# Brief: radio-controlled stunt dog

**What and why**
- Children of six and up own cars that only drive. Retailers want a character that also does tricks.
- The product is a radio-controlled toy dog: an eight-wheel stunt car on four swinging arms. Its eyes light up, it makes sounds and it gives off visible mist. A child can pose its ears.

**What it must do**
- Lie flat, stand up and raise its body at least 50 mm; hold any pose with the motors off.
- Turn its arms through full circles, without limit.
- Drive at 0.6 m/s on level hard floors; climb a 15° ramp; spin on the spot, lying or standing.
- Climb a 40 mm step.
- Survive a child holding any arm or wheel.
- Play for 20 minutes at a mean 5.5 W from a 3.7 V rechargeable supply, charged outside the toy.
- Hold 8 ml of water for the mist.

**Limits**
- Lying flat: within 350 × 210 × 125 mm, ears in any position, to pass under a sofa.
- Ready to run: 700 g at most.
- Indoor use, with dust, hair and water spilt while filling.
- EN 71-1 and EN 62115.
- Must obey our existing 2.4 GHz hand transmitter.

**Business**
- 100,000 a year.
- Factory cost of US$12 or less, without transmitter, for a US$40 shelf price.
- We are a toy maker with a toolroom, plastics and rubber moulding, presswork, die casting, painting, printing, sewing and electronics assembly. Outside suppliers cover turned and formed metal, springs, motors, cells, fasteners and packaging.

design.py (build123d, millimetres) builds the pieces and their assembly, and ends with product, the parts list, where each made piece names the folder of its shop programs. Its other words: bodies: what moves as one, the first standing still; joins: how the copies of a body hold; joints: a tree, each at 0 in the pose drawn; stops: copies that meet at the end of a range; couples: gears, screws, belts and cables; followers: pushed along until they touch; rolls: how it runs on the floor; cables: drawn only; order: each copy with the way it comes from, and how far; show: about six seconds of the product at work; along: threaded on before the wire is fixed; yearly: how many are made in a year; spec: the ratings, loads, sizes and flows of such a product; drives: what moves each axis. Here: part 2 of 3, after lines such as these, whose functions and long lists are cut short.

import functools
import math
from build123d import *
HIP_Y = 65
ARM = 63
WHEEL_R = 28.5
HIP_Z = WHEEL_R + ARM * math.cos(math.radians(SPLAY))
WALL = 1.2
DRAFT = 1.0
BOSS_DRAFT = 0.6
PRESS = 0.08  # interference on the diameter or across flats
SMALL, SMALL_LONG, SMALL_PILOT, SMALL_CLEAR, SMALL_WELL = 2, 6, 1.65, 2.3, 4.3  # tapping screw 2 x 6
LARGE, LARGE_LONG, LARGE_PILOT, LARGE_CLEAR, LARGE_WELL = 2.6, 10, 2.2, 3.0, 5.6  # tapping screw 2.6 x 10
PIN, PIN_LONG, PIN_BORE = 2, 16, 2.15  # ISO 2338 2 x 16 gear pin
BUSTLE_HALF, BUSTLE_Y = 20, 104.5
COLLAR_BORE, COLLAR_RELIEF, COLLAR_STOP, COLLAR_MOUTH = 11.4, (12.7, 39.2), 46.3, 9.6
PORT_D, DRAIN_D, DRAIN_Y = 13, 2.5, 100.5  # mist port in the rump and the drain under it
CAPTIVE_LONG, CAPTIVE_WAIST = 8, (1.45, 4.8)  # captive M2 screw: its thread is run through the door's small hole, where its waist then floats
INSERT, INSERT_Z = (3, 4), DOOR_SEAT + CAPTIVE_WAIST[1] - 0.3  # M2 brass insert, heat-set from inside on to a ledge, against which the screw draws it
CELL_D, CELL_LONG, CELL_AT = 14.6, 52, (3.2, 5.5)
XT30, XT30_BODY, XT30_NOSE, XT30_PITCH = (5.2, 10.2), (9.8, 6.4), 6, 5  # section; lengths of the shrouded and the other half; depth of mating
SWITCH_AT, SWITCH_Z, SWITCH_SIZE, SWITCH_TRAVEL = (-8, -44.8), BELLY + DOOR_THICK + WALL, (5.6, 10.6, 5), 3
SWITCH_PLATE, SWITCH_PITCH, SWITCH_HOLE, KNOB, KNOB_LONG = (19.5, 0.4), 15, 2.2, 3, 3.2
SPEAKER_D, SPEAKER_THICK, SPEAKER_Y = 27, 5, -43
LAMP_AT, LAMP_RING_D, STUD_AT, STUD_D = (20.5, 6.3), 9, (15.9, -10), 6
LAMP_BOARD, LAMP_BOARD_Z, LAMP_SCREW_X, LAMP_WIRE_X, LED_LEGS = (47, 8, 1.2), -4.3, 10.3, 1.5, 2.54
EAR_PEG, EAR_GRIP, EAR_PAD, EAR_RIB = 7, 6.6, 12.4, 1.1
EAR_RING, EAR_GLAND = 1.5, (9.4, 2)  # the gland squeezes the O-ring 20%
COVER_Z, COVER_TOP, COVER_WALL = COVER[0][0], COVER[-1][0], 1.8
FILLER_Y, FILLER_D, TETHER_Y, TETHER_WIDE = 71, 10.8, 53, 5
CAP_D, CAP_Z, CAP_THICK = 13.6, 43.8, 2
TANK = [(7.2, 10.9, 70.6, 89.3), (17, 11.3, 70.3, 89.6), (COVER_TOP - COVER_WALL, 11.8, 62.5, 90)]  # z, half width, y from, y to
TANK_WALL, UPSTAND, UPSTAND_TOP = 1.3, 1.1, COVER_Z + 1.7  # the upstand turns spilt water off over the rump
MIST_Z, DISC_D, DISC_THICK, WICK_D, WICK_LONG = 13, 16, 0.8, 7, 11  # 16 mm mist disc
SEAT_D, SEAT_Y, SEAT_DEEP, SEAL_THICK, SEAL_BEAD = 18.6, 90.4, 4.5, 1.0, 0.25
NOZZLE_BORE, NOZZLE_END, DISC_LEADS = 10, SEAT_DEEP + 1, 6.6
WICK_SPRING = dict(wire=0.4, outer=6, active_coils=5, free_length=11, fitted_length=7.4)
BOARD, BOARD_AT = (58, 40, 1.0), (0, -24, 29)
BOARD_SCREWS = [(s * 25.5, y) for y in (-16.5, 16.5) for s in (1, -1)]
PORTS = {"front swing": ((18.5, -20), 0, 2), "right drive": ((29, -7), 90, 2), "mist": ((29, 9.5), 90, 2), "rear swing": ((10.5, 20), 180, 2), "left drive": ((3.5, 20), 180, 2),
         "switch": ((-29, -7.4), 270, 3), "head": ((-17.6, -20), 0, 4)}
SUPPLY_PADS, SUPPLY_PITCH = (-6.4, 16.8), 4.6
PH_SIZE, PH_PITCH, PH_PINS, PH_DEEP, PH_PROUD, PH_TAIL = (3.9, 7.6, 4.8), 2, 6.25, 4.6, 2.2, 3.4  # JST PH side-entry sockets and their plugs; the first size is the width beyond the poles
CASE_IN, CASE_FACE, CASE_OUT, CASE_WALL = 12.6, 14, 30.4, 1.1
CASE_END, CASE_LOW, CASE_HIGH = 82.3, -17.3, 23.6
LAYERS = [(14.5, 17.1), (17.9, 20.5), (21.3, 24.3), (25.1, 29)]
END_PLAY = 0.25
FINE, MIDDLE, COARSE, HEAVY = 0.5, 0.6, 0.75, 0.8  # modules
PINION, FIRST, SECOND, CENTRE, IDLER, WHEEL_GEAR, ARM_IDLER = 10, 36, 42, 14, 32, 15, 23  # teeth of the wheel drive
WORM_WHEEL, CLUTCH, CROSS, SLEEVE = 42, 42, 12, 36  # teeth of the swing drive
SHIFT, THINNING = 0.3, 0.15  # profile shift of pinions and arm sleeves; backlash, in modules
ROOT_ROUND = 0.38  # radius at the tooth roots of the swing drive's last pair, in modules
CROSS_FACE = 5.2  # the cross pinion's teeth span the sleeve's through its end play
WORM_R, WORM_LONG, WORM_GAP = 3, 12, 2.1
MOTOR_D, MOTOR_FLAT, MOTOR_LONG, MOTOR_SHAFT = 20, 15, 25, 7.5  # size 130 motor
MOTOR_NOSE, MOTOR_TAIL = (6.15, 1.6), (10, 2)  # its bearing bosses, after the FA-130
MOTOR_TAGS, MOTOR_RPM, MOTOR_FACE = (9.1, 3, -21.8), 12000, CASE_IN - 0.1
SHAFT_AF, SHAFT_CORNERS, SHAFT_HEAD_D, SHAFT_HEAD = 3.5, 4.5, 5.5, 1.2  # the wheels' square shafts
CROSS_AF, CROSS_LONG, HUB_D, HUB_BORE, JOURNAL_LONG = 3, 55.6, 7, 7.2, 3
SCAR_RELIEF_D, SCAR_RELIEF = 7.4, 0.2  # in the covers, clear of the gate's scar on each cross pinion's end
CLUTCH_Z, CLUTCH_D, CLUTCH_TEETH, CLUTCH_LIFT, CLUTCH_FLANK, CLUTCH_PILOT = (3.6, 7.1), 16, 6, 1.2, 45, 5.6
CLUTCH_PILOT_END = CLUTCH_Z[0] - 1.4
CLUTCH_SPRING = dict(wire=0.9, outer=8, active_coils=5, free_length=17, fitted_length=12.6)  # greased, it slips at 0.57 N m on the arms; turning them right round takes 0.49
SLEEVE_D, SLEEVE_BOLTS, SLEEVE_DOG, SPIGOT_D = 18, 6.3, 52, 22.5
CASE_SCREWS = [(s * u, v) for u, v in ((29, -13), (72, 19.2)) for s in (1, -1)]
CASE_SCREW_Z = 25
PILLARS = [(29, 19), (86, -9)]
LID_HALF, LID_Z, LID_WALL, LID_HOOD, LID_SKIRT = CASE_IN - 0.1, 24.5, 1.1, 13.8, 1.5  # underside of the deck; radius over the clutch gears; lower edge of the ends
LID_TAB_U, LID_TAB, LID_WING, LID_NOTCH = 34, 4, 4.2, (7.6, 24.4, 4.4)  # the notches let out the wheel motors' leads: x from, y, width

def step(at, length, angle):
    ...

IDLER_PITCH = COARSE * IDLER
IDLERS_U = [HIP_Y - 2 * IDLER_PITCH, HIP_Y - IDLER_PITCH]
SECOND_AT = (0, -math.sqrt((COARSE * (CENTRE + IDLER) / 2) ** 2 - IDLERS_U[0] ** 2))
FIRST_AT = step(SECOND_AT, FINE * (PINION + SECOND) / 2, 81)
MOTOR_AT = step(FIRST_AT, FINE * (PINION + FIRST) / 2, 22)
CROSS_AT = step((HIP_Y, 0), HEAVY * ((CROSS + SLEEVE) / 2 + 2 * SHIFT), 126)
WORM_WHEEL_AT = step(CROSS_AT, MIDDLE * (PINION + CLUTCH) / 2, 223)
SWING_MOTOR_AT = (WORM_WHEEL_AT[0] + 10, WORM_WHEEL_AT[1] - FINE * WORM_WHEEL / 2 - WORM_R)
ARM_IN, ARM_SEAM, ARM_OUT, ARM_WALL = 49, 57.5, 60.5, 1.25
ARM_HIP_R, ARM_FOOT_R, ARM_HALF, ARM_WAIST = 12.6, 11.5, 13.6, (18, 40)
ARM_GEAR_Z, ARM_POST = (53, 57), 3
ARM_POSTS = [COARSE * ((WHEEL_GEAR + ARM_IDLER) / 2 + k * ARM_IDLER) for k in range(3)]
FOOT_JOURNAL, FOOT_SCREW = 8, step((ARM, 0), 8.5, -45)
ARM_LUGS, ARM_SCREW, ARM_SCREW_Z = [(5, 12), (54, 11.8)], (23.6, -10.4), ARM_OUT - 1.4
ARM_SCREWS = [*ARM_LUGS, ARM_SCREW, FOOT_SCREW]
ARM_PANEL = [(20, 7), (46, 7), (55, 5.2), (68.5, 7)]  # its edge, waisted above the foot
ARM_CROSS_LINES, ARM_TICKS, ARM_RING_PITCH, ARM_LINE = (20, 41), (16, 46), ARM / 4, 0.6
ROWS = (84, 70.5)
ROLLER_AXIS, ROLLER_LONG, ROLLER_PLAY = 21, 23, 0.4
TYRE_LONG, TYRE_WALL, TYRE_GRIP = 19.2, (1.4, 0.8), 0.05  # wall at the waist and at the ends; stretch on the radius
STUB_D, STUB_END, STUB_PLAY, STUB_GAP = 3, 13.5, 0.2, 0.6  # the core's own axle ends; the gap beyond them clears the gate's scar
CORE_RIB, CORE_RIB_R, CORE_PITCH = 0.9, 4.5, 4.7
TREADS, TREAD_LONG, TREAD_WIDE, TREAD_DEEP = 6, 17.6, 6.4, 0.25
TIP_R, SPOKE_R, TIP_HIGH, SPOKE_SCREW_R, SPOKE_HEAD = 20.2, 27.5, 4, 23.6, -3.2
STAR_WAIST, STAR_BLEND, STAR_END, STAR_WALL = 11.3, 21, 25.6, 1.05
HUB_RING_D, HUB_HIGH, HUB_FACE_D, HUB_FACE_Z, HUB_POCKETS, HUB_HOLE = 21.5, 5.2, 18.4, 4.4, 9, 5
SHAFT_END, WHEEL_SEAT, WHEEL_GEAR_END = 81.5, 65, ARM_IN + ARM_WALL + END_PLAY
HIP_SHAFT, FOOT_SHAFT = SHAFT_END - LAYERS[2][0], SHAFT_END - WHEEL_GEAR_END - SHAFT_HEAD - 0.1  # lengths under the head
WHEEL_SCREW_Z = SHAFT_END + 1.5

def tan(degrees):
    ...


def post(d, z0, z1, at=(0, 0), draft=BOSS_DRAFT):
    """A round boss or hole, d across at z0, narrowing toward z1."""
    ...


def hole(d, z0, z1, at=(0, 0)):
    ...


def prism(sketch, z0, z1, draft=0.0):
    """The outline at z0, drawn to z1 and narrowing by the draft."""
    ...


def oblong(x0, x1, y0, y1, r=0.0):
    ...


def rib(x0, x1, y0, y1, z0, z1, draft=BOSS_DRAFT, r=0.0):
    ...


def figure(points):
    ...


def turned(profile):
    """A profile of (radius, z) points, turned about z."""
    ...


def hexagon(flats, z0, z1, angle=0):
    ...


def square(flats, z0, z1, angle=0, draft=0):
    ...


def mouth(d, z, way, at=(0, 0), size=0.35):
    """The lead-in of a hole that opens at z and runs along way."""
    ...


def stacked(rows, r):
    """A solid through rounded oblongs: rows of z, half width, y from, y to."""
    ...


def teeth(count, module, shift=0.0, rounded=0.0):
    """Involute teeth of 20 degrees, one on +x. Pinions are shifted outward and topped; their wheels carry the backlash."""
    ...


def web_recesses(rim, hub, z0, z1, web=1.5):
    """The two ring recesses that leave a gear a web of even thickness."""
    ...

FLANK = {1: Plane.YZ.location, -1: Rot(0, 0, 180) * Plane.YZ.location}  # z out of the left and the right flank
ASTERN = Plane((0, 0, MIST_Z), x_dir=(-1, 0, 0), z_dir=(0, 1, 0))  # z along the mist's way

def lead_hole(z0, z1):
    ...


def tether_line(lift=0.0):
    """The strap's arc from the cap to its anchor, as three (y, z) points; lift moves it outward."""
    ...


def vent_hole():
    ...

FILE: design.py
def make_filler_plug():
    """A bead on the stem and a barb on the strap's anchor catch under the cover."""
    stem, under = FILLER_D / 2 + 0.15, COVER_TOP - COVER_WALL - 0.1
    with BuildPart() as plug:
        with BuildSketch(Plane.YZ):
            with BuildLine():
                ThreePointArc(*tether_line(0.7))
                ThreePointArc(*tether_line(-0.7))
                Polyline(tether_line(0.7)[0], (FILLER_Y - 5, CAP_Z + 1.3), (FILLER_Y - 5, CAP_Z), (FILLER_Y - 9, CAP_Z), tether_line(-0.7)[0])
                Polyline(tether_line(0.7)[2], (TETHER_Y - 0.7, COVER_TOP + 1), (TETHER_Y + 0.7, COVER_TOP + 1), tether_line(-0.7)[2])
            make_face()
        extrude(amount=TETHER_WIDE / 2, both=True)
        with Locations((0, FILLER_Y)):
            add(turned([(0, CAP_Z + CAP_THICK), (CAP_D / 2 - 0.5, CAP_Z + CAP_THICK), (CAP_D / 2, CAP_Z + CAP_THICK - 0.5), (CAP_D / 2, CAP_Z), (stem + 0.5, CAP_Z), (stem + 0.4, COVER_TOP),
                        (stem, COVER_TOP), (stem, under), (stem + 0.25, under - 0.4), (stem - 0.6, under - 1.4), (stem - 1.5, under - 1.4), (stem - 1.7, CAP_Z), (0, CAP_Z)]))
        with Locations((0, TETHER_Y)):
            add(turned([(0, COVER_TOP + 2), (2.4, COVER_TOP + 2), (2.9, COVER_TOP + 1.4), (2.9, COVER_TOP), (1.6, COVER_TOP), (1.6, under), (2.05, under), (1, under - 1.6), (0, under - 1.6)]))
        add(vent_hole(), mode=Mode.SUBTRACT)
    return plug.part


def tank_skin(inset):
    rows = [(z + inset * (not k), half - inset, y0 + inset * 1.05, y1 - inset) for k, (z, half, y0, y1) in enumerate(TANK)]
    return stacked(rows, 3 - inset)


def make_tank():
    spring_seat = SEAT_Y + SEAL_THICK - WICK_LONG - WICK_SPRING["fitted_length"]
    with BuildPart() as tank:
        add(tank_skin(0))
        add(ASTERN * post(SEAT_D + 2.9, SEAT_Y - 2, SEAT_Y + SEAT_DEEP, draft=DRAFT).rotate(Axis.Z, 90))
        add(tank_skin(TANK_WALL), mode=Mode.SUBTRACT)
        low = TANK[0][0] + TANK_WALL - 0.3
        add([rib(x - 0.7, x + 0.7, spring_seat - 1.9, spring_seat + 0.1, low, MIST_Z + 4, 0.55) for x in (-1.8, 1.8)])
        add([rib(s * 3.7, s * 5.1, spring_seat - 1.8, spring_seat + 10, low, MIST_Z + 2) for s in (1, -1)])
        add(rib(-0.65, 0.65, spring_seat - 1.8, spring_seat + 10, low, MIST_Z - WICK_D / 2 - 0.1))
        add([ASTERN * hole(SEAT_D, SEAT_Y, SEAT_Y + 6), ASTERN * hole(WICK_D + 0.1, SEAT_Y - 4, SEAT_Y + 1)], mode=Mode.SUBTRACT)
    return tank.part


def make_disc_seal():
    """z from the seat's floor toward the nozzle. The bead is drawn free; the disc squeezes it 20% against that floor."""
    r = SEAT_D / 2
    with BuildPart() as seal:
        add(turned([(4.5, 0), (5.6, 0), (6, -SEAL_BEAD), (6.8, -SEAL_BEAD), (7.2, 0), (r - 0.3, 0), (r, 0.3), (r, SEAL_THICK + DISC_THICK), (DISC_D / 2, SEAL_THICK + DISC_THICK), (DISC_D / 2, SEAL_THICK), (4.5, SEAL_THICK)]))
    return seal.part


def make_nozzle():
    """Holds the disc in its seal; its flange sets the squeeze, and is welded to the seat. The disc's plug passes the bore, and its leads lie in the slot. z as for the seal."""
    r, foot, bore = (SEAT_D + PRESS) / 2, SEAL_THICK + DISC_THICK, NOZZLE_BORE / 2
    with BuildPart() as nozzle:
        add(turned([(6.2, foot), (r - 0.3, foot), (r, foot + 0.3), (r, SEAT_DEEP), (r + 1.2, SEAT_DEEP), (r + 1.15, NOZZLE_END), (bore + 0.35, NOZZLE_END), (bore, NOZZLE_END - 0.35), (bore, foot + 1)]))
        add(rib(-0.8, 0.8, 0, DISC_LEADS + 0.6, foot - 1, NOZZLE_END + 1, 0, 0.5), mode=Mode.SUBTRACT)
    return nozzle.part


def make_mist_duct():
    """Pushed in through the rump's port until its flange stops: its nose plugs the nozzle, so mist and drops stay out of the body. z as for the seal."""
    nose, port, wall = NOZZLE_BORE / 2 + 0.08, PORT_D / 2 + 0.08, BUSTLE_Y - SEAT_Y - 0.05
    start, inside = NOZZLE_END - 2.4, wall - WALL - 0.4
    with BuildPart() as duct:
        add(turned([(nose - 1, start), (nose - 0.35, start), (nose, start + 0.35), (nose, NOZZLE_END + 0.3), (port - 0.5, inside - 1.6), (port + 0.35, inside - 0.3), (port + 0.35, inside), (port, inside),
                    (port, wall), (port + 1, wall), (port + 0.8, wall + 0.8), (port - 1.1, wall + 0.8), (port - 1.4, inside - 1), (nose - 0.95, NOZZLE_END + 0.6)]))
    return duct.part


def spring(sizes):
    with BuildPart() as coil:
        add(hole(sizes["outer"], 0, sizes["fitted_length"]))
        add(hole(sizes["outer"] - 2 * sizes["wire"], -1, sizes["fitted_length"] + 1), mode=Mode.SUBTRACT)
    return coil.part


def make_wick_spring():
    return spring(WICK_SPRING)


def make_clutch_spring():
    return spring(CLUTCH_SPRING)


# ---------------------------------------------------------------- gearbox
def case_outline(inset=0.0):
    with BuildSketch() as outline:
        add(oblong(inset - CASE_END, CASE_END - inset, CASE_LOW + inset, CASE_HIGH - inset))
        low, high = outline.vertices().group_by(Axis.Y)
        fillet(low, 17 - inset)
        fillet(outline.vertices().group_by(Axis.Y)[-1], 10 - inset)
    return outline.sketch


def flipped(at):
    return (-at[0], at[1])


IDLER_PINS = [(s * u, 0) for s in (1, -1) for u in IDLERS_U]
FIRST_PIN_Z, DRIVE_PIN_Z, WORM_PIN_Z = 11.6, 13.7, -5.5


def make_gearbox_plate():
    """Two of these, face to face, hold the four motors and the swing gears; the wheel gears run on their backs."""
    (mu, mv), (su, sv) = MOTOR_AT, SWING_MOTOR_AT
    inside, outside = CASE_IN + 0.2, CASE_FACE - 0.2
    with BuildSketch() as outline:
        add(case_outline())
        for s in (1, -1):
            with Locations((s * (PILLARS[1][0] - 5), PILLARS[1][1])):
                SlotOverall(17.6, 7.6)
            add(oblong(s * (su + 15), s * (su + MOTOR_LONG + 2.2), sv - 8, sv, 1))
            add(oblong(s * (LID_TAB_U - LID_TAB / 2 - 1.6), s * (LID_TAB_U + LID_TAB / 2 + 1.6), CASE_HIGH - 2, LID_Z + LID_WALL + 1.6, 1))
            with Locations((s * CROSS_AT[0], CROSS_AT[1])):
                Circle(LID_HOOD + 0.3)
        add(oblong(-CROSS_AT[0], CROSS_AT[0], CASE_HIGH - 2, LID_Z - 0.1))
        # room for the lid's front wings
        wing = -BOARD_AT[1] - BOARD_SCREWS[0][1]
        add([oblong(s * wing, s * (wing + LID_WING / 2 + 0.35), LID_Z - 0.1, BOARD_AT[2]) for s in (1, -1)], mode=Mode.SUBTRACT)
    with BuildPart() as plate:
        add(prism(outline.sketch, CASE_IN, CASE_FACE))
        for s in (1, -1):
            # cradles of the swing motors, and ribs against the flats of the drive motors
            add(rib(s * (su - 1.6), s * (su - 0.05), sv - 6, sv + 4.8, inside, 0.1))
            add(rib(s * (su + MOTOR_LONG + 0.05), s * (su + MOTOR_LONG + 1.6), sv - 7.4, sv + 7.4, inside, 0.1))
            for way in (1, -1):
                add(rib(s * (su + 2.5), s * (su + 10.5), sv + way * MOTOR_FLAT / 2, sv + way * (MOTOR_FLAT / 2 + 1.4), inside, 5))
                add(rib(s * (mu + way * (MOTOR_FLAT / 2 + 0.05)), s * (mu + way * (MOTOR_FLAT / 2 + 1.25)), mv, mv + 6.5, inside, CASE_IN - 2.8))
            for (d, _), start in ((MOTOR_NOSE, su - 3), (MOTOR_TAIL, su + MOTOR_LONG - 1)):
                add(Solid.make_cylinder(d / 2 + 0.05, 4, Plane((s * start, sv, 0), z_dir=(s, 0, 0))), mode=Mode.SUBTRACT)
            add(post(6, outside, LAYERS[2][0] - SHAFT_HEAD - END_PLAY, (s * HIP_Y, 0)))
            add(post(3.4, CASE_IN, LAYERS[2][0] - SHAFT_HEAD - 1.8, (s * HIP_Y, 0)), mode=Mode.SUBTRACT)
            add(post(HUB_BORE + 2.8, outside, CASE_FACE + 1.2, (s * CROSS_AT[0], CROSS_AT[1])))
            add([hole(HUB_BORE, 0, 20, (s * CROSS_AT[0], CROSS_AT[1])), mouth(HUB_BORE, CASE_IN, 1, (s * CROSS_AT[0], CROSS_AT[1]))], mode=Mode.SUBTRACT)
            # the window of a lid's tab, flared toward the inside
            add(rib(s * (LID_TAB_U - LID_TAB / 2 - 0.4), s * (LID_TAB_U + LID_TAB / 2 + 0.4), LID_Z - 0.35, LID_Z + LID_WALL + 0.35, CASE_IN, CASE_FACE, 12), mode=Mode.SUBTRACT)
        # seats of the drive motors' bosses; the pinion passes the front one
        nose = MOTOR_NOSE[0] + 0.15
        add([hole(nose, 10, 20, MOTOR_AT), mouth(nose, CASE_IN, 1, MOTOR_AT), hole(MOTOR_TAIL[0] + 0.15, 10, 20, flipped(MOTOR_AT))], mode=Mode.SUBTRACT)
        # the shelf that holds the power switch down
        u, over = -SWITCH_AT[1], SWITCH_Z + SWITCH_SIZE[2] + 0.3
        add(rib(u - 5.3, u - 1.3, over, over + 1.8, inside, 1.1 - SWITCH_AT[0]))
        # seats of the gear pins
        for at, top in [(at, LAYERS[2][0]) for at in IDLER_PINS] + [(SECOND_AT, LAYERS[1][0])]:
            add(post(4.5, outside, top - END_PLAY, at))
            add([post(PIN + 0.1, top - END_PLAY, DRIVE_PIN_Z - 0.1, at), mouth(PIN, top - END_PLAY, -1, at, 0.3)], mode=Mode.SUBTRACT)
        add([post(4.4, inside, FIRST_PIN_Z - 1.1, FIRST_AT), post(4.4, outside, LAYERS[0][0] - 0.15, FIRST_AT)])
        add([hole(PIN, FIRST_PIN_Z - 0.1, 20, FIRST_AT), mouth(PIN, LAYERS[0][0] - 0.15, -1, FIRST_AT, 0.3)], mode=Mode.SUBTRACT)
        for at, end, floor in ((WORM_WHEEL_AT, CLUTCH_Z[1] + 0.5 + END_PLAY, WORM_PIN_Z + PIN_LONG), (flipped(WORM_WHEEL_AT), 2 + END_PLAY, -WORM_PIN_Z)):
            add(post(4.4, inside, end, at))
            add([hole(PIN, end - 1, floor + 0.15, at), mouth(PIN, end, 1, at, 0.3)], mode=Mode.SUBTRACT)
        # bosses for the cover's screws, and pillars whose ends register in the other plate
        for at in CASE_SCREWS:
            add(post(4.6, outside, CASE_SCREW_Z, at))
            add(post(SMALL_PILOT, CASE_SCREW_Z, CASE_FACE + 1, at), mode=Mode.SUBTRACT)
        for at in PILLARS:
            add([post(5.2, inside, -CASE_IN - 0.8, at), post(7, outside, CASE_FACE + 0.8, flipped(at))])
            add([post(2.9, CASE_FACE + 0.1, -4, at), post(SMALL_PILOT, -CASE_IN - 0.8, -5.5, at)], mode=Mode.SUBTRACT)
            add([hole(4.8, CASE_IN - 1, CASE_IN + 0.8, flipped(at)), mouth(4.8, CASE_IN, 1, flipped(at), 0.3), hole(SMALL_CLEAR, 10, 20, flipped(at))], mode=Mode.SUBTRACT)
    return plate.part


def cover_room(inset):
    return prism(case_outline(inset), CASE_FACE, CASE_OUT - inset, BOSS_DRAFT)


def make_gearbox_cover():
    ceiling = CASE_OUT - CASE_WALL + 0.2
    with BuildPart() as cover:
        add(cover_room(0))
        add(cover_room(CASE_WALL), mode=Mode.SUBTRACT)
        for u in (HIP_Y, -HIP_Y):
            add(post(SPIGOT_D, ceiling, COLLAR_STOP - END_PLAY, (u, 0)))
            add([post(SLEEVE_D + 0.3, LAYERS[3][1], ARM_IN, (u, 0)), mouth(SLEEVE_D + 0.3, CASE_OUT - CASE_WALL, 1, (u, 0))], mode=Mode.SUBTRACT)
        add([post(SCAR_RELIEF_D, LAYERS[3][1], CASE_OUT - CASE_WALL + SCAR_RELIEF, at) for at in (CROSS_AT, flipped(CROSS_AT))], mode=Mode.SUBTRACT)
        seats = [(at, LAYERS[2][1], DRIVE_PIN_Z) for at in [*IDLER_PINS, SECOND_AT]] + [(FIRST_AT, LAYERS[1][1], FIRST_PIN_Z)]
        for at, gear, pin in seats:
            add(post(4.5, ceiling, gear + END_PLAY, at))
            add([hole(PIN + 0.25, gear, pin + PIN_LONG + 0.1, at), mouth(PIN + 0.25, gear + END_PLAY, 1, at, 0.3)], mode=Mode.SUBTRACT)
        for at in CASE_SCREWS:
            add(post(7.2, ceiling, CASE_SCREW_Z - 0.8, at))
            add([post(SMALL_WELL + 0.2, CASE_OUT + 1, CASE_SCREW_Z + 1.5, at), hole(SMALL_CLEAR, 20, 30, at)], mode=Mode.SUBTRACT)
            add([hole(4.7, 20, CASE_SCREW_Z, at), mouth(4.7, CASE_SCREW_Z - 0.8, 1, at, 0.3)], mode=Mode.SUBTRACT)
    return cover.part


def lid_room(grow, half):
    """All that lies under the lid, grown on every side."""
    (u, v), r = CROSS_AT, LID_HOOD + grow
    with BuildSketch(Plane.YZ) as side:
        Polygon((-u, LID_Z + grow), (-u, v), (-u - r, v), (-u - r - 0.8, LID_SKIRT), (u + r + 0.8, LID_SKIRT), (u + r, v), (u, v), (u, LID_Z + grow), align=None)
        with Locations((u, v), (-u, v)):
            Circle(r)
        add(oblong(-100, 100, LID_SKIRT, -10), mode=Mode.SUBTRACT)
    return extrude(side.sketch, half, both=True, mode=Mode.PRIVATE)


def make_gearbox_lid():
    """Shuts the swing gears off from every lead, and carries the main board on four wings. Its tabs are trapped in the plates. Built in the body's frame."""
    top, (notch_x, notch_y, notch_wide) = LID_Z + LID_WALL, LID_NOTCH
    with BuildPart() as lid:
        add(lid_room(LID_WALL, CASE_FACE))
        add(lid_room(0, CASE_FACE), mode=Mode.SUBTRACT)
        add(rib(-LID_HALF, LID_HALF, -CASE_END, CASE_END, LID_SKIRT, 35), mode=Mode.INTERSECT)
        add([rib(-CASE_FACE, CASE_FACE, s * LID_TAB_U - LID_TAB / 2, s * LID_TAB_U + LID_TAB / 2, LID_Z, top, 0, 0.5) for s in (1, -1)])
        for x, y in BOARD_SCREWS:
            at = (x, BOARD_AT[1] + y)
            add([rib(0, x, at[1] - LID_WING / 2, at[1] + LID_WING / 2, LID_Z, top, 3), rib(0, x, at[1] - 0.5, at[1] + 0.5, top, top + 0.7, 3), post(5, LID_Z, BOARD_AT[2], at, 3)])
            add([post(SMALL_PILOT + 0.05, BOARD_AT[2], CASE_HIGH, at), mouth(SMALL_PILOT, BOARD_AT[2], -1, at, 0.3)], mode=Mode.SUBTRACT)
        add(lead_hole(LID_Z - 1, top + 1), mode=Mode.SUBTRACT)
        add([rib(-s * notch_x, -s * (LID_HALF + 2), s * notch_y - notch_wide / 2, s * notch_y + notch_wide / 2, LID_Z - 1, top + 1, 0, 1) for s in (1, -1)], mode=Mode.SUBTRACT)
    return lid.part


def make_motor_pinion():
    """Pressed on until the shaft's end meets the step in its bore."""
    z0, z1, stop = LAYERS[0][0] - 0.1, LAYERS[0][1] + 0.2, MOTOR_FACE + MOTOR_SHAFT
    with BuildPart() as pinion:
        add([prism(teeth(PINION, FINE, SHIFT), z0, z1), post(3.8, z1, stop + 0.9)])
        add([hole(PIN - PRESS, z0, stop), hole(1, stop, stop + 1), mouth(PIN - PRESS, z0, 1, size=0.3)], mode=Mode.SUBTRACT)
    return pinion.part


def cluster(wheel, pinion, z0, z1, z2):
    """A wheel from z0 to z1 with its pinion up to z2; each is given as teeth, module, shift."""
    with BuildPart() as gear:
        add(prism(teeth(*wheel), z0, z1))
        add(web_recesses(wheel[1] * (wheel[0] / 2 - 4), pinion[1] * (pinion[0] / 2 + 1.5), z0, z1), mode=Mode.SUBTRACT)
        add(prism(teeth(*pinion), z1, z2))
        add([hole(PIN_BORE, z0, z2), mouth(PIN_BORE, z0, 1, size=0.3)], mode=Mode.SUBTRACT)
    return gear.part


def make_first_gear():
    return cluster((FIRST, FINE, -SHIFT), (PINION, FINE, SHIFT), *LAYERS[0], LAYERS[1][1])


def make_second_gear():
    with BuildPart() as gear:
        add(cluster((SECOND, FINE, -SHIFT), (CENTRE, COARSE, SHIFT / 100), *LAYERS[1], LAYERS[2][1]))
        add(turned([(2.2, LAYERS[1][0]), (3.3, LAYERS[1][0]), (3.1, LAYERS[2][1] - 1.5), (2.3, LAYERS[2][1] - 1.5)]), mode=Mode.SUBTRACT)
    return gear.part


def make_worm_wheel():
    return cluster((WORM_WHEEL, FINE, 0), (PINION, MIDDLE, SHIFT), -2, 2, CLUTCH_Z[1] + 0.5)


def make_idler_gear():
    z0, z1 = LAYERS[2]
    with BuildPart() as gear:
        add(prism(teeth(IDLER, COARSE), z0, z1))
        add(web_recesses(IDLER_PITCH / 2 - 2.4, 2.5, z0, z1), mode=Mode.SUBTRACT)
        add([hole(PIN_BORE, z0, z1), mouth(PIN_BORE, z0, 1, size=0.3), mouth(PIN_BORE, z1, -1, size=0.3)], mode=Mode.SUBTRACT)
    return gear.part


def hexagon_bore(z0, z1):
    """Grips the cross shaft, which enters at z0."""
    return [hexagon(CROSS_AF - PRESS, z0, z1), post(CROSS_AF * 1.25, z0, z0 + math.copysign(0.7, z1 - z0), draft=45)]


def square_bore(fit, z0, z1, angle=0, draft=0):
    """Keys a piece to a wheel's shaft, which enters at z0; fit is the clearance across the flats."""
    return [square(SHAFT_AF + fit, z0, z1, angle, draft), post(SHAFT_CORNERS + 0.5, z0, z0 + math.copysign(0.9, z1 - z0), draft=45)]


def journal(z0, z1, d=HUB_D):
    """A hub that runs in a bore, from z0 to its chamfered end at z1."""
    way = math.copysign(0.35, z1 - z0)
    return turned([(0, z0), (d / 2, z0), (d / 2, z1 - way), (d / 2 - 0.35, z1), (0, z1)])


def make_hip_gear():
    z0, z1 = LAYERS[2]
    with BuildPart() as gear:
        add(prism(teeth(IDLER, COARSE), z0, z1))
        add(web_recesses(IDLER_PITCH / 2 - 2.4, HUB_D / 2 + 0.5, z0, z1), mode=Mode.SUBTRACT)
        add(journal(z1, z1 + 4))
        add(square_bore(-PRESS, z0, z1 + 4), mode=Mode.SUBTRACT)
    return gear.part


def make_worm():
    """Single start, right hand; z from its tip toward the motor, whose shaft bottoms on the step in the bore."""
    lead, tip, root = math.pi * FINE, WORM_R + FINE * 0.9, WORM_R - FINE * 1.25
    ease = (tip - root) * tan(40)
    half = lambda r: lead / 4 + 0.03 + (r - WORM_R) * tan(20)
    groove = figure([(r, 0, side * half(r)) for r, side in ((root, -1), (tip + 0.05, -1), (tip + 0.05, 1), (root, 1))])
    turn = Solid.sweep(groove, Wire([Edge.make_helix(lead, lead, WORM_R)]), is_frenet=True)
    with BuildPart() as worm:
        add(turned([(0, 0), (root - 0.1, 0), (tip, ease), (tip, WORM_LONG - ease), (root - 0.1, WORM_LONG), (0, WORM_LONG)]).rotate(Axis.Z, 90))
        for k in range(-1, int(WORM_LONG / lead) + 2):
            add(turn.moved(Pos(0, 0, (k + 0.2) * lead)), mode=Mode.SUBTRACT)
        add([hole(PIN - PRESS, WORM_LONG + WORM_GAP - MOTOR_SHAFT, WORM_LONG), post(1.4, WORM_LONG, 2.5), mouth(PIN - PRESS, WORM_LONG, -1, size=0.3)], mode=Mode.SUBTRACT)
    return worm.part


def clutch_teeth(z, grow=0.0):
    """Radial teeth that point to -z from z. Their flanks are helical, so they keep their whole length in contact as they climb."""
    inner, outer = CLUTCH_PILOT / 2 + 1.8, CLUTCH_D / 2 - 0.2
    half = lambda r, deep: grow + (0.45 + (CLUTCH_LIFT - deep) / tan(CLUTCH_FLANK)) * 2 * r / (inner + outer)
    corners = ((-1, -0.1), (-1, CLUTCH_LIFT + 2 * grow), (1, CLUTCH_LIFT + 2 * grow), (1, -0.1))
    tooth = Solid.make_loft([figure([(r, side * half(r, deep), z - deep) for side, deep in corners]).outer_wire() for r in (inner - 2 * grow, outer + 2 * grow)], ruled=True)
    return [tooth.rotate(Axis.Z, k * 360 / CLUTCH_TEETH) for k in range(CLUTCH_TEETH)]


def make_clutch_gear():
    """Slides on the dog's pilot; the spring holds its notches on the dog's teeth."""
    z0, z1 = CLUTCH_Z
    with BuildPart() as gear:
        add(prism(teeth(CLUTCH, MIDDLE, -SHIFT), z0, z1))
        add(web_recesses(MIDDLE * (CLUTCH / 2 - 3.6), CLUTCH_D / 2 + 0.9, z0, z1), mode=Mode.SUBTRACT)
        add(clutch_teeth(z1, 0.06), mode=Mode.SUBTRACT)
        add([hole(CLUTCH_PILOT + 0.2, z0, z1), mouth(CLUTCH_PILOT + 0.2, z1, -1)], mode=Mode.SUBTRACT)
    return gear.part


def make_clutch_dog():
    face, shoulder = CLUTCH_Z[1], CASE_IN - END_PLAY
    end = shoulder + JOURNAL_LONG
    with BuildPart() as dog:
        add([hole(CLUTCH_D, face, face + 2.2), hole(HUB_D + 2, face + 2, shoulder), journal(shoulder, end), journal(face, CLUTCH_PILOT_END, CLUTCH_PILOT)])
        add(clutch_teeth(face))
        add([*hexagon_bore(CLUTCH_PILOT_END, face), *hexagon_bore(end, face)], mode=Mode.SUBTRACT)
    return dog.part


def make_spring_collar():
    """Pressed on until its sleeve meets the dog's pilot, which sets the spring's length."""
    seat, shoulder = CLUTCH_Z[0] - CLUTCH_SPRING["fitted_length"], END_PLAY - CASE_IN
    end = shoulder - JOURNAL_LONG
    with BuildPart() as collar:
        add([post(HUB_D + 1.8, seat, shoulder), journal(shoulder, end), post(CLUTCH_PILOT + 0.2, seat, CLUTCH_PILOT_END)])
        add([*hexagon_bore(seat, end), *hexagon_bore(end, seat), post(CROSS_AF + 1, CLUTCH_PILOT_END, seat), mouth(CROSS_AF + 1, CLUTCH_PILOT_END, -1, size=0.3)], mode=Mode.SUBTRACT)
    return collar.part


def make_cross_pinion():
    """The two are pressed home together: each bottoms on the shaft's end as its hub meets the clutch's journal."""
    z1, end, grip = LAYERS[3][1], CASE_IN - END_PLAY + JOURNAL_LONG, CROSS_LONG / 2 - 6.5
    z0 = z1 - CROSS_FACE
    with BuildPart() as pinion:
        add([prism(teeth(CROSS, HEAVY, SHIFT, ROOT_ROUND), z0, z1), post(6.7, z0, end, draft=DRAFT)])
        add([post(CROSS_AF + 0.9, end, grip), mouth(CROSS_AF + 0.9, end, 1, size=0.3), *hexagon_bore(grip, CROSS_LONG / 2), hole(1.5, z0, z1)], mode=Mode.SUBTRACT)
    return pinion.part


def cross_shaft_profile():
    r, end = CROSS_AF / math.sqrt(3), CROSS_LONG / 2
    return [(0, -end), (r - 0.5, -end), (r, 0.5 - end), (r, end - 0.5), (r - 0.5, end), (0, end)]


def make_cross_shaft():
    with BuildPart() as shaft:
        add(turned([(r and r + 0.01, z) for r, z in cross_shaft_profile()]))
        add(hexagon(CROSS_AF, -CROSS_LONG, CROSS_LONG), mode=Mode.INTERSECT)
    return shaft.part


def sleeve_pockets(less, z0, z1):
    """The two kidney pockets in the sleeve's end; less makes them the arm's driving dogs."""
    def kidney(half, z):
        at = lambda r, angle: (*step((0, 0), r, angle), z)
        cap = lambda angle, way: (*step(step((0, 0), SLEEVE_BOLTS, angle), half, angle + 90 * way), z)
        out, within = SLEEVE_BOLTS + half, SLEEVE_BOLTS - half
        a, b = 90 - SLEEVE_DOG, 90 + SLEEVE_DOG
        arcs = [(at(out, a), at(out, 90), at(out, b)), (at(out, b), cap(b, 1), at(within, b)), (at(within, b), at(within, 90), at(within, a)), (at(within, a), cap(a, -1), at(out, a))]
        return Wire([Edge.make_three_point_arc(*arc) for arc in arcs])
    pocket = Solid.make_loft([kidney(1.3 - less, z0), kidney(1.3 - less - (z0 - z1) * tan(BOSS_DRAFT), z1)], ruled=True)
    return [pocket, pocket.rotate(Axis.Z, 180)]


def make_arm_sleeve():
    """The arm's hollow pivot; the arm points along +x. Its teeth are shifted outward, since one sleeve alone bears the clutch's slip when its arm is held."""
    z0, z1 = LAYERS[3]
    with BuildPart() as sleeve:
        add([prism(teeth(SLEEVE, HEAVY, SHIFT, ROOT_ROUND), z0, z1), post(SLEEVE_D, z1, ARM_IN)])
        add(turned([(SLEEVE_D / 2 + 0.3, z0), (SLEEVE_D / 2 + 2.6, z0), (SLEEVE_D / 2 + 2.4, z1 - 1.8), (SLEEVE_D / 2 + 0.5, z1 - 1.8)]), mode=Mode.SUBTRACT)
        add(sleeve_pockets(0, ARM_IN, z0 + 2), mode=Mode.SUBTRACT)
        add([hole(HUB_BORE, z0, z1 + 0.5), mouth(HUB_BORE, z0, 1), post(HUB_BORE + 0.5, ARM_IN, z1 + 0.5)], mode=Mode.SUBTRACT)
        for s in (1, -1):
            add([post(LARGE_PILOT, ARM_IN, ARM_IN - 9.5, (s * SLEEVE_BOLTS, 0)), post(2.6, z0, ARM_IN - 11, (s * SLEEVE_BOLTS, 0))], mode=Mode.SUBTRACT)
    return sleeve.part


def wheel_shaft_profile(long):
    r, head, end = SHAFT_CORNERS / 2, SHAFT_HEAD_D / 2, -long - SHAFT_HEAD
    return [(0, end), (head - 0.3, end), (head, end + 0.3), (head, -long), (r, -long), (r, -0.7), (r - 0.7, 0), (0, 0)]


def wheel_shaft(long):
    """A square shank, tapped M2 for the wheel's screw at z = 0; a row of four rollers fits it alike in all four ways. Its head bears behind a gear."""
    with BuildPart() as shaft:
        add(turned(wheel_shaft_profile(long)))
        with PolarLocations(0, 4):
            add(rib(SHAFT_AF / 2, SHAFT_AF, -SHAFT_AF / 2, SHAFT_AF / 2, -long, 0, 0), mode=Mode.SUBTRACT)
        add(turned([(0, 0), (1, 0), (1, -6), (0.8, -6), (0.8, -7.5), (0, -8)]), mode=Mode.SUBTRACT)
    return shaft.part


def make_hip_shaft():
    return wheel_shaft(HIP_SHAFT)


def make_foot_shaft():
    return wheel_shaft(FOOT_SHAFT)


# ---------------------------------------------------------------- arms
def arm_outline(inset=0.0):
    hip, foot, half = ARM_HIP_R - inset, ARM_FOOT_R - inset, ARM_HALF - inset
    with BuildSketch() as outline:
        with BuildLine():
            for s in (1, -1):
                Polyline(step((0, 0), hip, s * 93), (ARM_WAIST[0], s * half), (ARM_WAIST[1], s * half), step((ARM, 0), foot, s * 85))
            ThreePointArc(step((0, 0), hip, 93), (-hip, 0), step((0, 0), hip, -93))
            ThreePointArc(step((ARM, 0), foot, 85), (ARM + foot, 0), step((ARM, 0), foot, -85))
        make_face()
    return outline.sketch


def arm_tray(rim, back, bevel, inset):
    """Half an arm from its seam at rim to its back, with a bevelled edge."""
    way = math.copysign(1, back - rim)
    rows = [(rim, inset), (back - way * (bevel + 0.4 * inset), inset + 0.15), (back - way * inset, 0.15 + bevel + 0.4 * inset)]
    return Solid.make_loft([arm_outline(less).face().outer_wire().moved(Pos(0, 0, z)) for z, less in rows], ruled=True)


def arm_lines(*rings):
    """The grooves on an arm's face: a panel that opens toward the foot, its cross lines, ticks to the edges, and rings."""
    half, edge = ARM_PANEL[0][1], ARM_LINE / 2
    with BuildSketch() as lines:
        for s in (1, -1):
            add(figure([(x, s * (y + way * edge)) for way in (1, -1) for x, y in ARM_PANEL[::way]][::-s]))
            add([oblong(x - edge, x + edge, s * half, s * ARM_HALF) for x in ARM_TICKS])
        add([oblong(x - edge, x + edge, -half - edge, half + edge) for x in ARM_CROSS_LINES])
        with Locations(*[(k * ARM_RING_PITCH, 0) for k in rings]):
            Circle(2.8 + edge)
            Circle(2.8 - edge, mode=Mode.SUBTRACT)
    return lines.sketch

def make_arm_housing():
    """The two screw lugs lie on the edge that faces away from the body's middle."""
    floor = ARM_IN + ARM_WALL
    with BuildPart() as bosses:
        add([post(4.6, floor - 0.2, ARM_SEAM, at) for at in ARM_SCREWS])
        add(arm_tray(ARM_SEAM, ARM_IN, 2, ARM_WALL / 2), mode=Mode.INTERSECT)
        add(post(COARSE * (WHEEL_GEAR + 2) + 0.8, ARM_SEAM, ARM_GEAR_Z[0] - END_PLAY, (ARM, 0)), mode=Mode.SUBTRACT)
    with BuildPart() as housing:
        add(arm_tray(ARM_SEAM, ARM_IN, 2, 0))
        add([post(6, ARM_SEAM, ARM_IN + 2.6, at, DRAFT) for at in ARM_LUGS])
        add(arm_tray(ARM_SEAM, ARM_IN, 2, ARM_WALL), mode=Mode.SUBTRACT)
        add(prism(arm_lines(1, 2, 3, 4), ARM_IN, ARM_IN + 0.25), mode=Mode.SUBTRACT)
        add(sleeve_pockets(0.06, ARM_IN + 0.2, ARM_IN - 4))
        add(bosses.part)
        add([post(3.4, ARM_SEAM - 0.2, ARM_SEAM + 0.5, at, 10) for at in ARM_SCREWS])
        for x in ARM_POSTS:
            add([post(4.4, floor - 0.2, ARM_GEAR_Z[0] - END_PLAY, (x, 0)), post(ARM_POST + 0.1, floor, ARM_OUT - ARM_WALL - 0.4, (x, 0))])
        bore = FOOT_JOURNAL + HUB_BORE - HUB_D
        add([post(bore + 2.6, floor - 0.2, ARM_GEAR_Z[0] - END_PLAY, (ARM, 0)), post(HUB_D + 0.2, floor - 0.2, ARM_GEAR_Z[0] - END_PLAY)])
        add([hole(bore, floor, ARM_SEAM, (ARM, 0)), mouth(bore, ARM_GEAR_Z[0] - END_PLAY, -1, (ARM, 0), 0.3), hole(SHAFT_CORNERS + 0.5, ARM_IN - 1, ARM_SEAM)], mode=Mode.SUBTRACT)
        add([hole(LARGE_CLEAR, ARM_IN - 1, floor + 1, (s * SLEEVE_BOLTS, 0)) for s in (1, -1)], mode=Mode.SUBTRACT)
        add([post(SMALL_PILOT, ARM_SEAM + 0.5, ARM_SEAM - 5, at) for at in ARM_SCREWS], mode=Mode.SUBTRACT)
    return housing.part


def make_arm_cover():
    ceiling = ARM_OUT - ARM_WALL + 0.2
    with BuildPart() as cover:
        add(arm_tray(ARM_SEAM, ARM_OUT, 1, 0))
        add(arm_tray(ARM_SEAM, ARM_OUT, 1, ARM_WALL), mode=Mode.SUBTRACT)
        add(prism(arm_lines(2, 3), ARM_OUT, ARM_OUT - 0.25), mode=Mode.SUBTRACT)
        add([post(6, ARM_SEAM, ARM_OUT, at, DRAFT) for at in ARM_LUGS])
        add([post(5.8, ARM_OUT - 0.9, ARM_SEAM, at) & arm_tray(ARM_SEAM, ARM_OUT, 1, ARM_WALL / 2) for at in (ARM_SCREW, FOOT_SCREW)])
        for x in ARM_POSTS:
            add(post(5.6, ceiling, ARM_GEAR_Z[1] + END_PLAY, (x, 0)))
            add([hole(ARM_POST + 0.1, ARM_GEAR_Z[1], ceiling - 0.2, (x, 0)), mouth(ARM_POST + 0.1, ARM_GEAR_Z[1] + END_PLAY, 1, (x, 0))], mode=Mode.SUBTRACT)
        for at in ((0, 0), (ARM, 0)):
            add([post(HUB_BORE + 2.8, ceiling, ARM_GEAR_Z[1] + END_PLAY, at), post(HUB_BORE + 3.2, ceiling, WHEEL_SEAT - 0.4, at, 5)])
            add([post(HUB_BORE + 0.12, ARM_GEAR_Z[1], WHEEL_SEAT, at, 0.5), mouth(HUB_BORE, ARM_GEAR_Z[1] + END_PLAY, 1, at)], mode=Mode.SUBTRACT)
        for at in ARM_SCREWS:
            add([hole(4.1, ARM_SCREW_Z, ARM_OUT + 1, at), hole(SMALL_CLEAR, ARM_IN, ARM_OUT, at), post(3.45, ARM_SEAM - 0.1, ARM_SEAM + 0.6, at, 10)], mode=Mode.SUBTRACT)
    return cover.part


def mirrored(piece):
    with BuildPart() as other:
        add(piece)
        mirror(about=Plane.XZ, mode=Mode.REPLACE)
    return other.part


def make_mirrored_arm_housing():
    return mirrored(make_arm_housing())


def make_mirrored_arm_cover():
    return mirrored(make_arm_cover())


def make_arm_idler():
    z0, z1 = ARM_GEAR_Z
    with BuildPart() as gear:
        add(prism(teeth(ARM_IDLER, COARSE), z0, z1))
        add(web_recesses(COARSE * ARM_IDLER / 2 - 2.1, 2.7, z0, z1, 1.4), mode=Mode.SUBTRACT)
        add([hole(ARM_POST + 0.2, z0, z1), mouth(ARM_POST + 0.2, z0, 1), mouth(ARM_POST + 0.2, z1, -1)], mode=Mode.SUBTRACT)
    return gear.part


def make_wheel_gear():
    """Slips on to the hip shaft, shut in between the arm's halves; its hub bears in the cover."""
    z0, z1 = ARM_GEAR_Z
    with BuildPart() as gear:
        add([prism(teeth(WHEEL_GEAR, COARSE), z0, z1), journal(z1, WHEEL_SEAT)])
        add(square_bore(0.06, z0, WHEEL_SEAT), mode=Mode.SUBTRACT)
    return gear.part


def make_foot_gear():
    """Pressed on to the foot shaft, up to its sunk head; its hubs bear in housing and cover."""
    (z0, z1), seat = ARM_GEAR_Z, SHAFT_END - FOOT_SHAFT
    with BuildPart() as gear:
        add([prism(teeth(WHEEL_GEAR, COARSE), z0, z1), journal(z0, WHEEL_GEAR_END, FOOT_JOURNAL), journal(z1, WHEEL_SEAT)])
        add([hole(SHAFT_HEAD_D - PRESS / 2, WHEEL_GEAR_END, seat), mouth(SHAFT_HEAD_D, WHEEL_GEAR_END, 1, size=0.2), *square_bore(-PRESS, seat, WHEEL_SEAT)], mode=Mode.SUBTRACT)
    return gear.part


# ---------------------------------------------------------------- omni wheels: rollers on the axes, spokes on the diagonals
SPOKES = [45 + 90 * k for k in range(4)]


def roller_radius(along):
    return math.sqrt(WHEEL_R ** 2 - along ** 2) - ROLLER_AXIS


def roller_barrel(waist, ends):
    """The tyre's length of a roller, less so much on the radius at its waist and at its ends."""
    end = TYRE_LONG / 2
    rim = roller_radius(end) - ends
    with BuildPart() as barrel:
        with BuildSketch(Plane.XZ):
            with BuildLine():
                ThreePointArc((rim, -end), (roller_radius(0) - waist, 0), (rim, end))
                Polyline((rim, end), (0, end), (0, -end), (rim, -end))
            make_face()
        revolve(axis=Axis.Z)
    return barrel.part


def make_roller():
    """The tyre, drawn free; it is stretched over its core."""
    with BuildSketch(Plane.YZ.offset(4)) as lens:
        for long, wide, mode in ((TREAD_LONG, TREAD_WIDE, Mode.ADD), (TREAD_LONG - 2, TREAD_WIDE - 1.3, Mode.SUBTRACT)):
            with BuildLine():
                for s in (1, -1):
                    ThreePointArc((0, -long / 2), (s * wide / 2, 0), (0, long / 2))
            make_face(mode=mode)
    with BuildPart() as groove:
        extrude(lens.sketch, 4)
        add(roller_barrel(TREAD_DEEP, TREAD_DEEP).rotate(Axis.Z, 180), mode=Mode.SUBTRACT)
    with BuildPart() as roller:
        add(roller_barrel(0, 0))
        add([groove.part.rotate(Axis.Z, (k + 0.5) * 360 / TREADS) for k in range(TREADS)], mode=Mode.SUBTRACT)
        add(roller_barrel(*TYRE_WALL), mode=Mode.SUBTRACT)
    return roller.part


def make_roller_core():
    """A stiff spool: three discs and two end flanges on a cross of ribs carry the tyre, and its own stubs are the axle."""
    tyre, end, stub, half = TYRE_LONG / 2, ROLLER_LONG / 2, STUB_D / 2, CORE_RIB / 2
    flange = roller_radius(end - 0.4)
    cap = [(0, tyre), (flange, tyre), (flange, tyre + 0.8), (stub + 0.8, end - 0.3), (stub + 0.7, end), (stub, end), (stub, STUB_END - 0.3), (stub - 0.3, STUB_END), (0, STUB_END)]
    bays = [(s * z0, s * z1) for s in (1, -1) for z0, z1 in ((half, CORE_PITCH - half), (CORE_PITCH + half, tyre - 0.5))]
    with BuildPart() as core:
        add(roller_barrel(*(wall - TYRE_GRIP for wall in TYRE_WALL)))
        add([turned([(r, s * z) for r, z in cap]) for s in (1, -1)])
        add([side * rib(-9, 9, *bay, 0, 9, -BOSS_DRAFT) for side in FLANK.values() for bay in bays], mode=Mode.SUBTRACT)
        add([rib(-half, half, -CORE_RIB_R, CORE_RIB_R, -tyre, tyre, 0), *[side * rib(-half, half, -tyre, tyre, 0, CORE_RIB_R) for side in FLANK.values()]])
    return core.part


def star(less):
    """A carrier's outline: four spokes on the diagonals, blended into the hub by an arc round each roller."""
    with BuildSketch() as outline:
        Circle(STAR_END if not less else TIP_R)
        with PolarLocations(STAR_WAIST + STAR_BLEND, 4):
            Circle(STAR_BLEND + less, mode=Mode.SUBTRACT)
    return outline.sketch


def star_crown(less):
    return turned([(0, 0), (STAR_END + 1, 0), (STAR_END + 1, TIP_HIGH - 2.2 - less), (STAR_END - 1.2, TIP_HIGH + 0.5 - less), (HUB_RING_D / 2, HUB_HIGH - less), (0, HUB_HIGH - less)])


def stub_seats():
    """Rods along the four rollers' axes, as long as their stubs with play."""
    r, end = (STUB_D + STUB_PLAY) / 2, STUB_END + STUB_GAP
    return [Solid.make_cylinder(r, 2 * end, Plane((ROLLER_AXIS, -end, 0), z_dir=(0, 1, 0))).rotate(Axis.Z, 90 * k) for k in range(4)]


@functools.cache
def spider(way):
    """Half a carrier on one side of the rollers' plane: a hollow star, and notched tips with the stubs' seats."""
    tip, end, ring = TIP_HIGH, ROLLER_LONG / 2 + ROLLER_PLAY / 2, HUB_FACE_D / 2
    with BuildPart() as tips:
        with BuildSketch(Plane.XZ):
            with BuildLine():
                Bezier((SPOKE_R, 0), (SPOKE_R - 0.1, tip), (SPOKE_R - 3.2, tip))
                Bezier((TIP_R + 3.2, tip), (TIP_R + 0.1, tip), (TIP_R, 0))
                Line((SPOKE_R - 3.2, tip), (TIP_R + 3.2, tip))
                Line((TIP_R, 0), (SPOKE_R, 0))
            make_face()
        revolve(axis=Axis.Z, revolution_arc=90)
        add(rib(end, WHEEL_R + 2, end, WHEEL_R + 2, 0, tip + 1), mode=Mode.INTERSECT)
    with BuildPart() as hollow:
        add(prism(star(STAR_WALL), 0, HUB_HIGH, DRAFT))
        add(star_crown(STAR_WALL), mode=Mode.INTERSECT)
        add(turned([(0, 0), (ring, 0), (ring + 0.1, HUB_FACE_Z - 1.3), (ring + 1.3, HUB_FACE_Z), (0, HUB_FACE_Z)]) if way > 0 else post(HUB_D + 0.6, HUB_HIGH, 0), mode=Mode.SUBTRACT)
    with BuildPart() as half:
        add(prism(star(0), 0, HUB_HIGH + 1, DRAFT))
        add(star_crown(0), mode=Mode.INTERSECT)
        add(hollow.part, mode=Mode.SUBTRACT)
        with PolarLocations(0, 4):
            add([tips.part, *[post(1.3, 0, 0.8 * HUB_HIGH, (STAR_WAIST, y)) for y in (-2.2, 0, 2.2)]])
            add([rib(SPOKE_R - 1.5, SPOKE_R + 1, -0.9, 0.9, 0.45 * tip, 1.1 * tip, 0).rotate(Axis.Z, SPOKES[0] + a) for a in (-9.5, 0, 9.5)], mode=Mode.SUBTRACT)
        add(stub_seats(), mode=Mode.SUBTRACT)
    return half.part if way > 0 else half.part.mirror(Plane.XY)


def make_outer_wheel_plate():
    ring = HUB_FACE_D / 2
    with BuildSketch() as pockets:
        Circle(ring - 1.1)
        Circle(HUB_HOLE / 2 + 1.5, mode=Mode.SUBTRACT)
        with PolarLocations(ring / 2, HUB_POCKETS):
            Rectangle(ring, 1.1, mode=Mode.SUBTRACT)
        fillet(pockets.vertices(), 0.7)
    with BuildPart() as plate:
        add(spider(1))
        add(post(HUB_FACE_D, HUB_HIGH, HUB_FACE_Z, draft=15), mode=Mode.SUBTRACT)
        add(prism(pockets.sketch, HUB_FACE_Z, HUB_FACE_Z - 2.2), mode=Mode.SUBTRACT)
        add(turned([(3.7, 0), (ring - 0.95, 0), (ring - 1.05, 1.2), (3.8, 1.2)]), mode=Mode.SUBTRACT)
        add(post(HUB_HOLE + 0.1, HUB_HIGH, -0.1), mode=Mode.SUBTRACT)
        with PolarLocations(SPOKE_SCREW_R, 4, SPOKES[0]):
            add(post(3.9, 0.1, -1.6, draft=3))
            add(post(SMALL_PILOT + 0.05, -1.6, TIP_HIGH - 0.6), mode=Mode.SUBTRACT)
    return plate.part


def back_plate(hub_end, socket_end, key_angle):
    back = -HUB_HIGH
    with BuildPart() as plate:
        add(spider(-1))
        add(post(HUB_D + 0.6, back + 0.2, hub_end))
        with PolarLocations(SPOKE_SCREW_R, 4, SPOKES[0]):
            add(post(6.3, 0, back, draft=3))
            add([hole(4.1, back - 1, SPOKE_HEAD), hole(SMALL_CLEAR, back, 1), post(4.17, 0.1, -1.7, draft=3)], mode=Mode.SUBTRACT)
        add(square_bore(0.16, hub_end, socket_end, key_angle, BOSS_DRAFT), mode=Mode.SUBTRACT)
    return plate.part


def make_middle_wheel_plate():
    """The outer row's back; the wheel's screw bears on the floor of its square socket."""
    with BuildPart() as plate:
        add(back_plate(ROWS[1] + HUB_FACE_Z - ROWS[0], SHAFT_END - ROWS[0], 0))
        add([hole(SMALL_CLEAR, -10, 1), hole(HUB_HOLE, WHEEL_SCREW_Z - ROWS[0], 1)], mode=Mode.SUBTRACT)
    return plate.part


def make_inner_wheel_plate():
    """The inner row's back; its square sets that row 45 degrees on."""
    return back_plate(WHEEL_SEAT + 0.1 - ROWS[1], 0, -45)


# ---------------------------------------------------------------- boards
def port_place(port):
    at, turn, _ = PORTS[port]
    return Pos(*at, BOARD[2]) * Rot(0, 0, turn)


def port_pins(port):
    """Where a socket's tails pass the board, from pin 1 on."""
    return [tuple((port_place(port) * Pos(x, PH_PINS)).position)[:2] for x in pole_x(PORTS[port][2])]


def make_main_board():
    with BuildPart() as board:
        add(rib(-BOARD[0] / 2, BOARD[0] / 2, -BOARD[1] / 2, BOARD[1] / 2, 0, BOARD[2], 0))
        add([hole(2.2, -1, 2, at) for at in BOARD_SCREWS], mode=Mode.SUBTRACT)
        add([hole(0.75, -1, 2, at) for port in PORTS for at in port_pins(port)], mode=Mode.SUBTRACT)
        add([hole(1.15, -1, 2, (SUPPLY_PADS[0] + s * SUPPLY_PITCH / 2, SUPPLY_PADS[1])) for s in (1, -1)], mode=Mode.SUBTRACT)
    return board.part


def make_lamp_board():
    long, wide, thick = LAMP_BOARD
    with BuildPart() as board:
        add(rib(-long / 2, long / 2, -wide / 2, wide / 2, 0, thick, 0))
        add([hole(2.2, -1, 2, (s * LAMP_SCREW_X, 0)) for s in (1, -1)], mode=Mode.SUBTRACT)
        add([hole(0.9, -1, 2, (s * LAMP_AT[0], k * LED_LEGS / 2)) for s in (1, -1) for k in (1, -1)], mode=Mode.SUBTRACT)
    return board.part


# ---------------------------------------------------------------- bought parts
def pan_screw(d, long, head, high, point):
    """Cross-recessed; the head bears at z = 0."""
    tip = [(d / 2, point - long), (d / 10, -long)] if point else [(d / 2, -long)]
    with BuildPart() as screw:
        add(turned([(0, high), (head * 0.34, high), (head / 2, high * 0.58), (head / 2, 0), (d / 2, 0), *tip, (0, -long)]))
        with PolarLocations(0, 2, 0, 180):
            add(rib(-d / 2, d / 2, -d / 9, d / 9, high * 0.45, high + 1, 0), mode=Mode.SUBTRACT)
    return screw.part


def dowel(d, long):
    with BuildPart() as pin:
        add(turned([(0, 0), (0.4 * d, 0), (d / 2, d / 10), (d / 2, long - d / 10), (0.4 * d, long), (0, long)]))
    return pin.part


def door_screw():
    waist, long = CAPTIVE_WAIST
    with BuildPart() as screw:
        add(pan_screw(2, CAPTIVE_LONG, 4, 1.6, 0))
        add(turned([(waist / 2, 0), (1.2, 0), (1.2, -long), (waist / 2, -long)]), mode=Mode.SUBTRACT)
    return screw.part


def insert():
    with BuildPart() as bush:
        add(hole(INSERT[0], 0, -INSERT[1]))
        add(hole(2, 0, -INSERT[1]), mode=Mode.SUBTRACT)
    return bush.part


def o_ring():
    with BuildPart() as ring:
        Torus((EAR_PEG + EAR_RING) / 2, EAR_RING / 2)
    return ring.part


def motor_can():
    """Size 130: shaft along +z from the front face, flats facing x, solder tags at the tail."""
    with BuildPart() as can:
        with BuildSketch():
            Circle(MOTOR_D / 2)
            Rectangle(MOTOR_FLAT, MOTOR_D + 1, mode=Mode.INTERSECT)
        extrude(amount=-MOTOR_LONG)
        add([hole(MOTOR_NOSE[0], 0, MOTOR_NOSE[1]), hole(MOTOR_TAIL[0], -MOTOR_LONG, -MOTOR_LONG - MOTOR_TAIL[1])])
        x, y, z = MOTOR_TAGS
        add([rib(MOTOR_FLAT / 2 - 0.2, x, s * y - 0.8, s * y + 0.8, z - 0.15, z + 0.15, 0) for s in (1, -1)])
        add([hole(PIN + 0.06, -MOTOR_LONG, 2), hole(13, -19, -4)], mode=Mode.SUBTRACT)
    return can.part


def motor_rotor():
    with BuildPart() as rotor:
        add([hole(PIN, 0.5 - MOTOR_LONG, MOTOR_SHAFT), hole(12.4, -18.8, -4.2)])
    return rotor.part


def cell():
    with BuildPart() as pack:
        Cylinder(CELL_D / 2, CELL_LONG)
        fillet(pack.edges().filter_by(GeomType.CIRCLE), 1)
    return pack.part


def xt30_section(less, y0, y1):
    """Square at its plus pole and chamfered at the other, so that it mates one way only."""
    x, z = (size / 2 - less for size in XT30)
    return Solid.extrude(figure([(px, y0, pz) for px, pz in ((-x, z), (-x, 1.2 - z), (1.2 - x, -z), (x - 1.2, -z), (x, 1.2 - z), (x, z))]), (0, y1 - y0, 0))


def xt30_cups(y, way):
    return [Solid.make_cylinder(1.1, 2.5, Plane((0, y, s * XT30_PITCH / 2), z_dir=(0, way, 0))) for s in (1, -1)]


def battery_socket():
    """The dog's half, with its mouth at y = 0."""
    with BuildPart() as socket:
        add([xt30_section(0, 0, XT30_BODY[0]), *xt30_cups(XT30_BODY[0], 1)])
        add(xt30_section(0.6, 0, XT30_NOSE + 0.1), mode=Mode.SUBTRACT)
    return socket.part


def battery_plug():
    with BuildPart() as plug:
        add([xt30_section(0, -XT30_BODY[1], 0), xt30_section(0.59, 0, XT30_NOSE), *xt30_cups(-XT30_BODY[1], -1)])
    return plug.part


def pole_x(poles):
    return [(k - (poles - 1) / 2) * PH_PITCH for k in range(poles)]


@functools.cache
def board_socket(poles):
    """Stands on z = 0 with its mouth at y = 0, facing -y; the slot in its top keys the plug."""
    half, long, high = pole_x(poles)[-1] + PH_SIZE[0] / 2, *PH_SIZE[1:]
    with BuildPart() as socket:
        add([rib(-half, half, 0, long, 0, high, 0), *[hole(0.6, 0, -PH_TAIL, (x, PH_PINS)) for x in pole_x(poles)]])
        add([rib(0.6 - half, half - 0.6, 0, PH_DEEP, 0.6, high - 0.6, 0), rib(-0.7, 0.7, 0, PH_DEEP, 1, high, 0)], mode=Mode.SUBTRACT)
    return socket.part


@functools.cache
def lead_plug(poles):
    half, high = pole_x(poles)[-1] + PH_SIZE[0] / 2, PH_SIZE[2]
    with BuildPart() as plug:
        add([rib(0.59 - half, half - 0.59, 0, PH_DEEP - 0.1, 0.6, high - 0.6, 0), rib(-0.6, 0.6, 0, PH_DEEP - 1, 1, high - 0.3, 0), rib(-half, half, -PH_PROUD, 0, 0.6, high - 0.6, 0)])
    return plug.part


def switch_case():
    wide, long, high = SWITCH_SIZE
    with BuildPart() as case:
        add(rib(-wide / 2, wide / 2, -long / 2, long / 2, 0, high, 0))
        add(rib(-wide / 2, wide / 2, -SWITCH_PLATE[0] / 2, SWITCH_PLATE[0] / 2, 0, SWITCH_PLATE[1], 0, 1.5))
        add([hole(SWITCH_HOLE, -1, 1, (0, s * SWITCH_PITCH / 2)) for s in (1, -1)], mode=Mode.SUBTRACT)
        run = (KNOB + SWITCH_TRAVEL) / 2
        add([rib(-1.6, 1.6, -run, run, 0, 1, 0), rib(-2.1, 2.1, -run - 0.7, run + 0.7, 0.6, 2.6, 0)], mode=Mode.SUBTRACT)
        add([rib(-0.6, 0.6, y - 0.2, y + 0.2, high, high + 2, 0) for y in (-3, 0, 3)])
    return case.part


def switch_knob():
    with BuildPart() as knob:
        add([rib(-KNOB / 2, KNOB / 2, -KNOB / 2, KNOB / 2, -KNOB_LONG, 0.7, 0), rib(-2, 2, -2.1, 2.1, 0.7, 2.5, 0)])
    return knob.part


def speaker():
    with BuildPart() as unit:
        add(turned([(0, -0.8), (SPEAKER_D / 2 - 1.5, -0.8), (SPEAKER_D / 2 - 1.2, 0), (SPEAKER_D / 2, 0), (SPEAKER_D / 2, -2.5), (7.5, -3), (7.5, -SPEAKER_THICK), (0, -SPEAKER_THICK)]))
    return unit.part


def led():
    with BuildPart() as lamp:
        add([hole(3.8, 0, 1), hole(3, 1, 3.7), Solid.make_sphere(1.5, Plane((0, 0, 3.7)), angle1=0)])
        add([hole(0.6, 0, -2.4, (0, k * LED_LEGS / 2)) for k in (1, -1)])
    return lamp.part


def mist_disc():
    with BuildPart() as disc:
        add(hole(DISC_D, 0, DISC_THICK))
        add(hole(7.6, 0.2, 1), mode=Mode.SUBTRACT)
    return disc.part


def wick():
    with BuildPart() as rod:
        add(hole(WICK_D, 0, WICK_LONG))
    return rod.part


# ---------------------------------------------------------------- where everything lies
BODY = Pos(0, 0, HIP_Z)
SIDES = {"left": 1, "right": -1}
LEGS = [("front left", 1, -1), ("rear left", 1, 1), ("front right", -1, 1), ("rear right", -1, -1)]  # name, flank, end along that flank's u
SWINGS = {"rear": 1, "front": -1}  # the flank in whose frame each swing drive lies at +u
WHEEL_POSE = [36, 34, 3, 27, 63, 45, 0, 30]
FLIP = Rot(180, 0, 0)
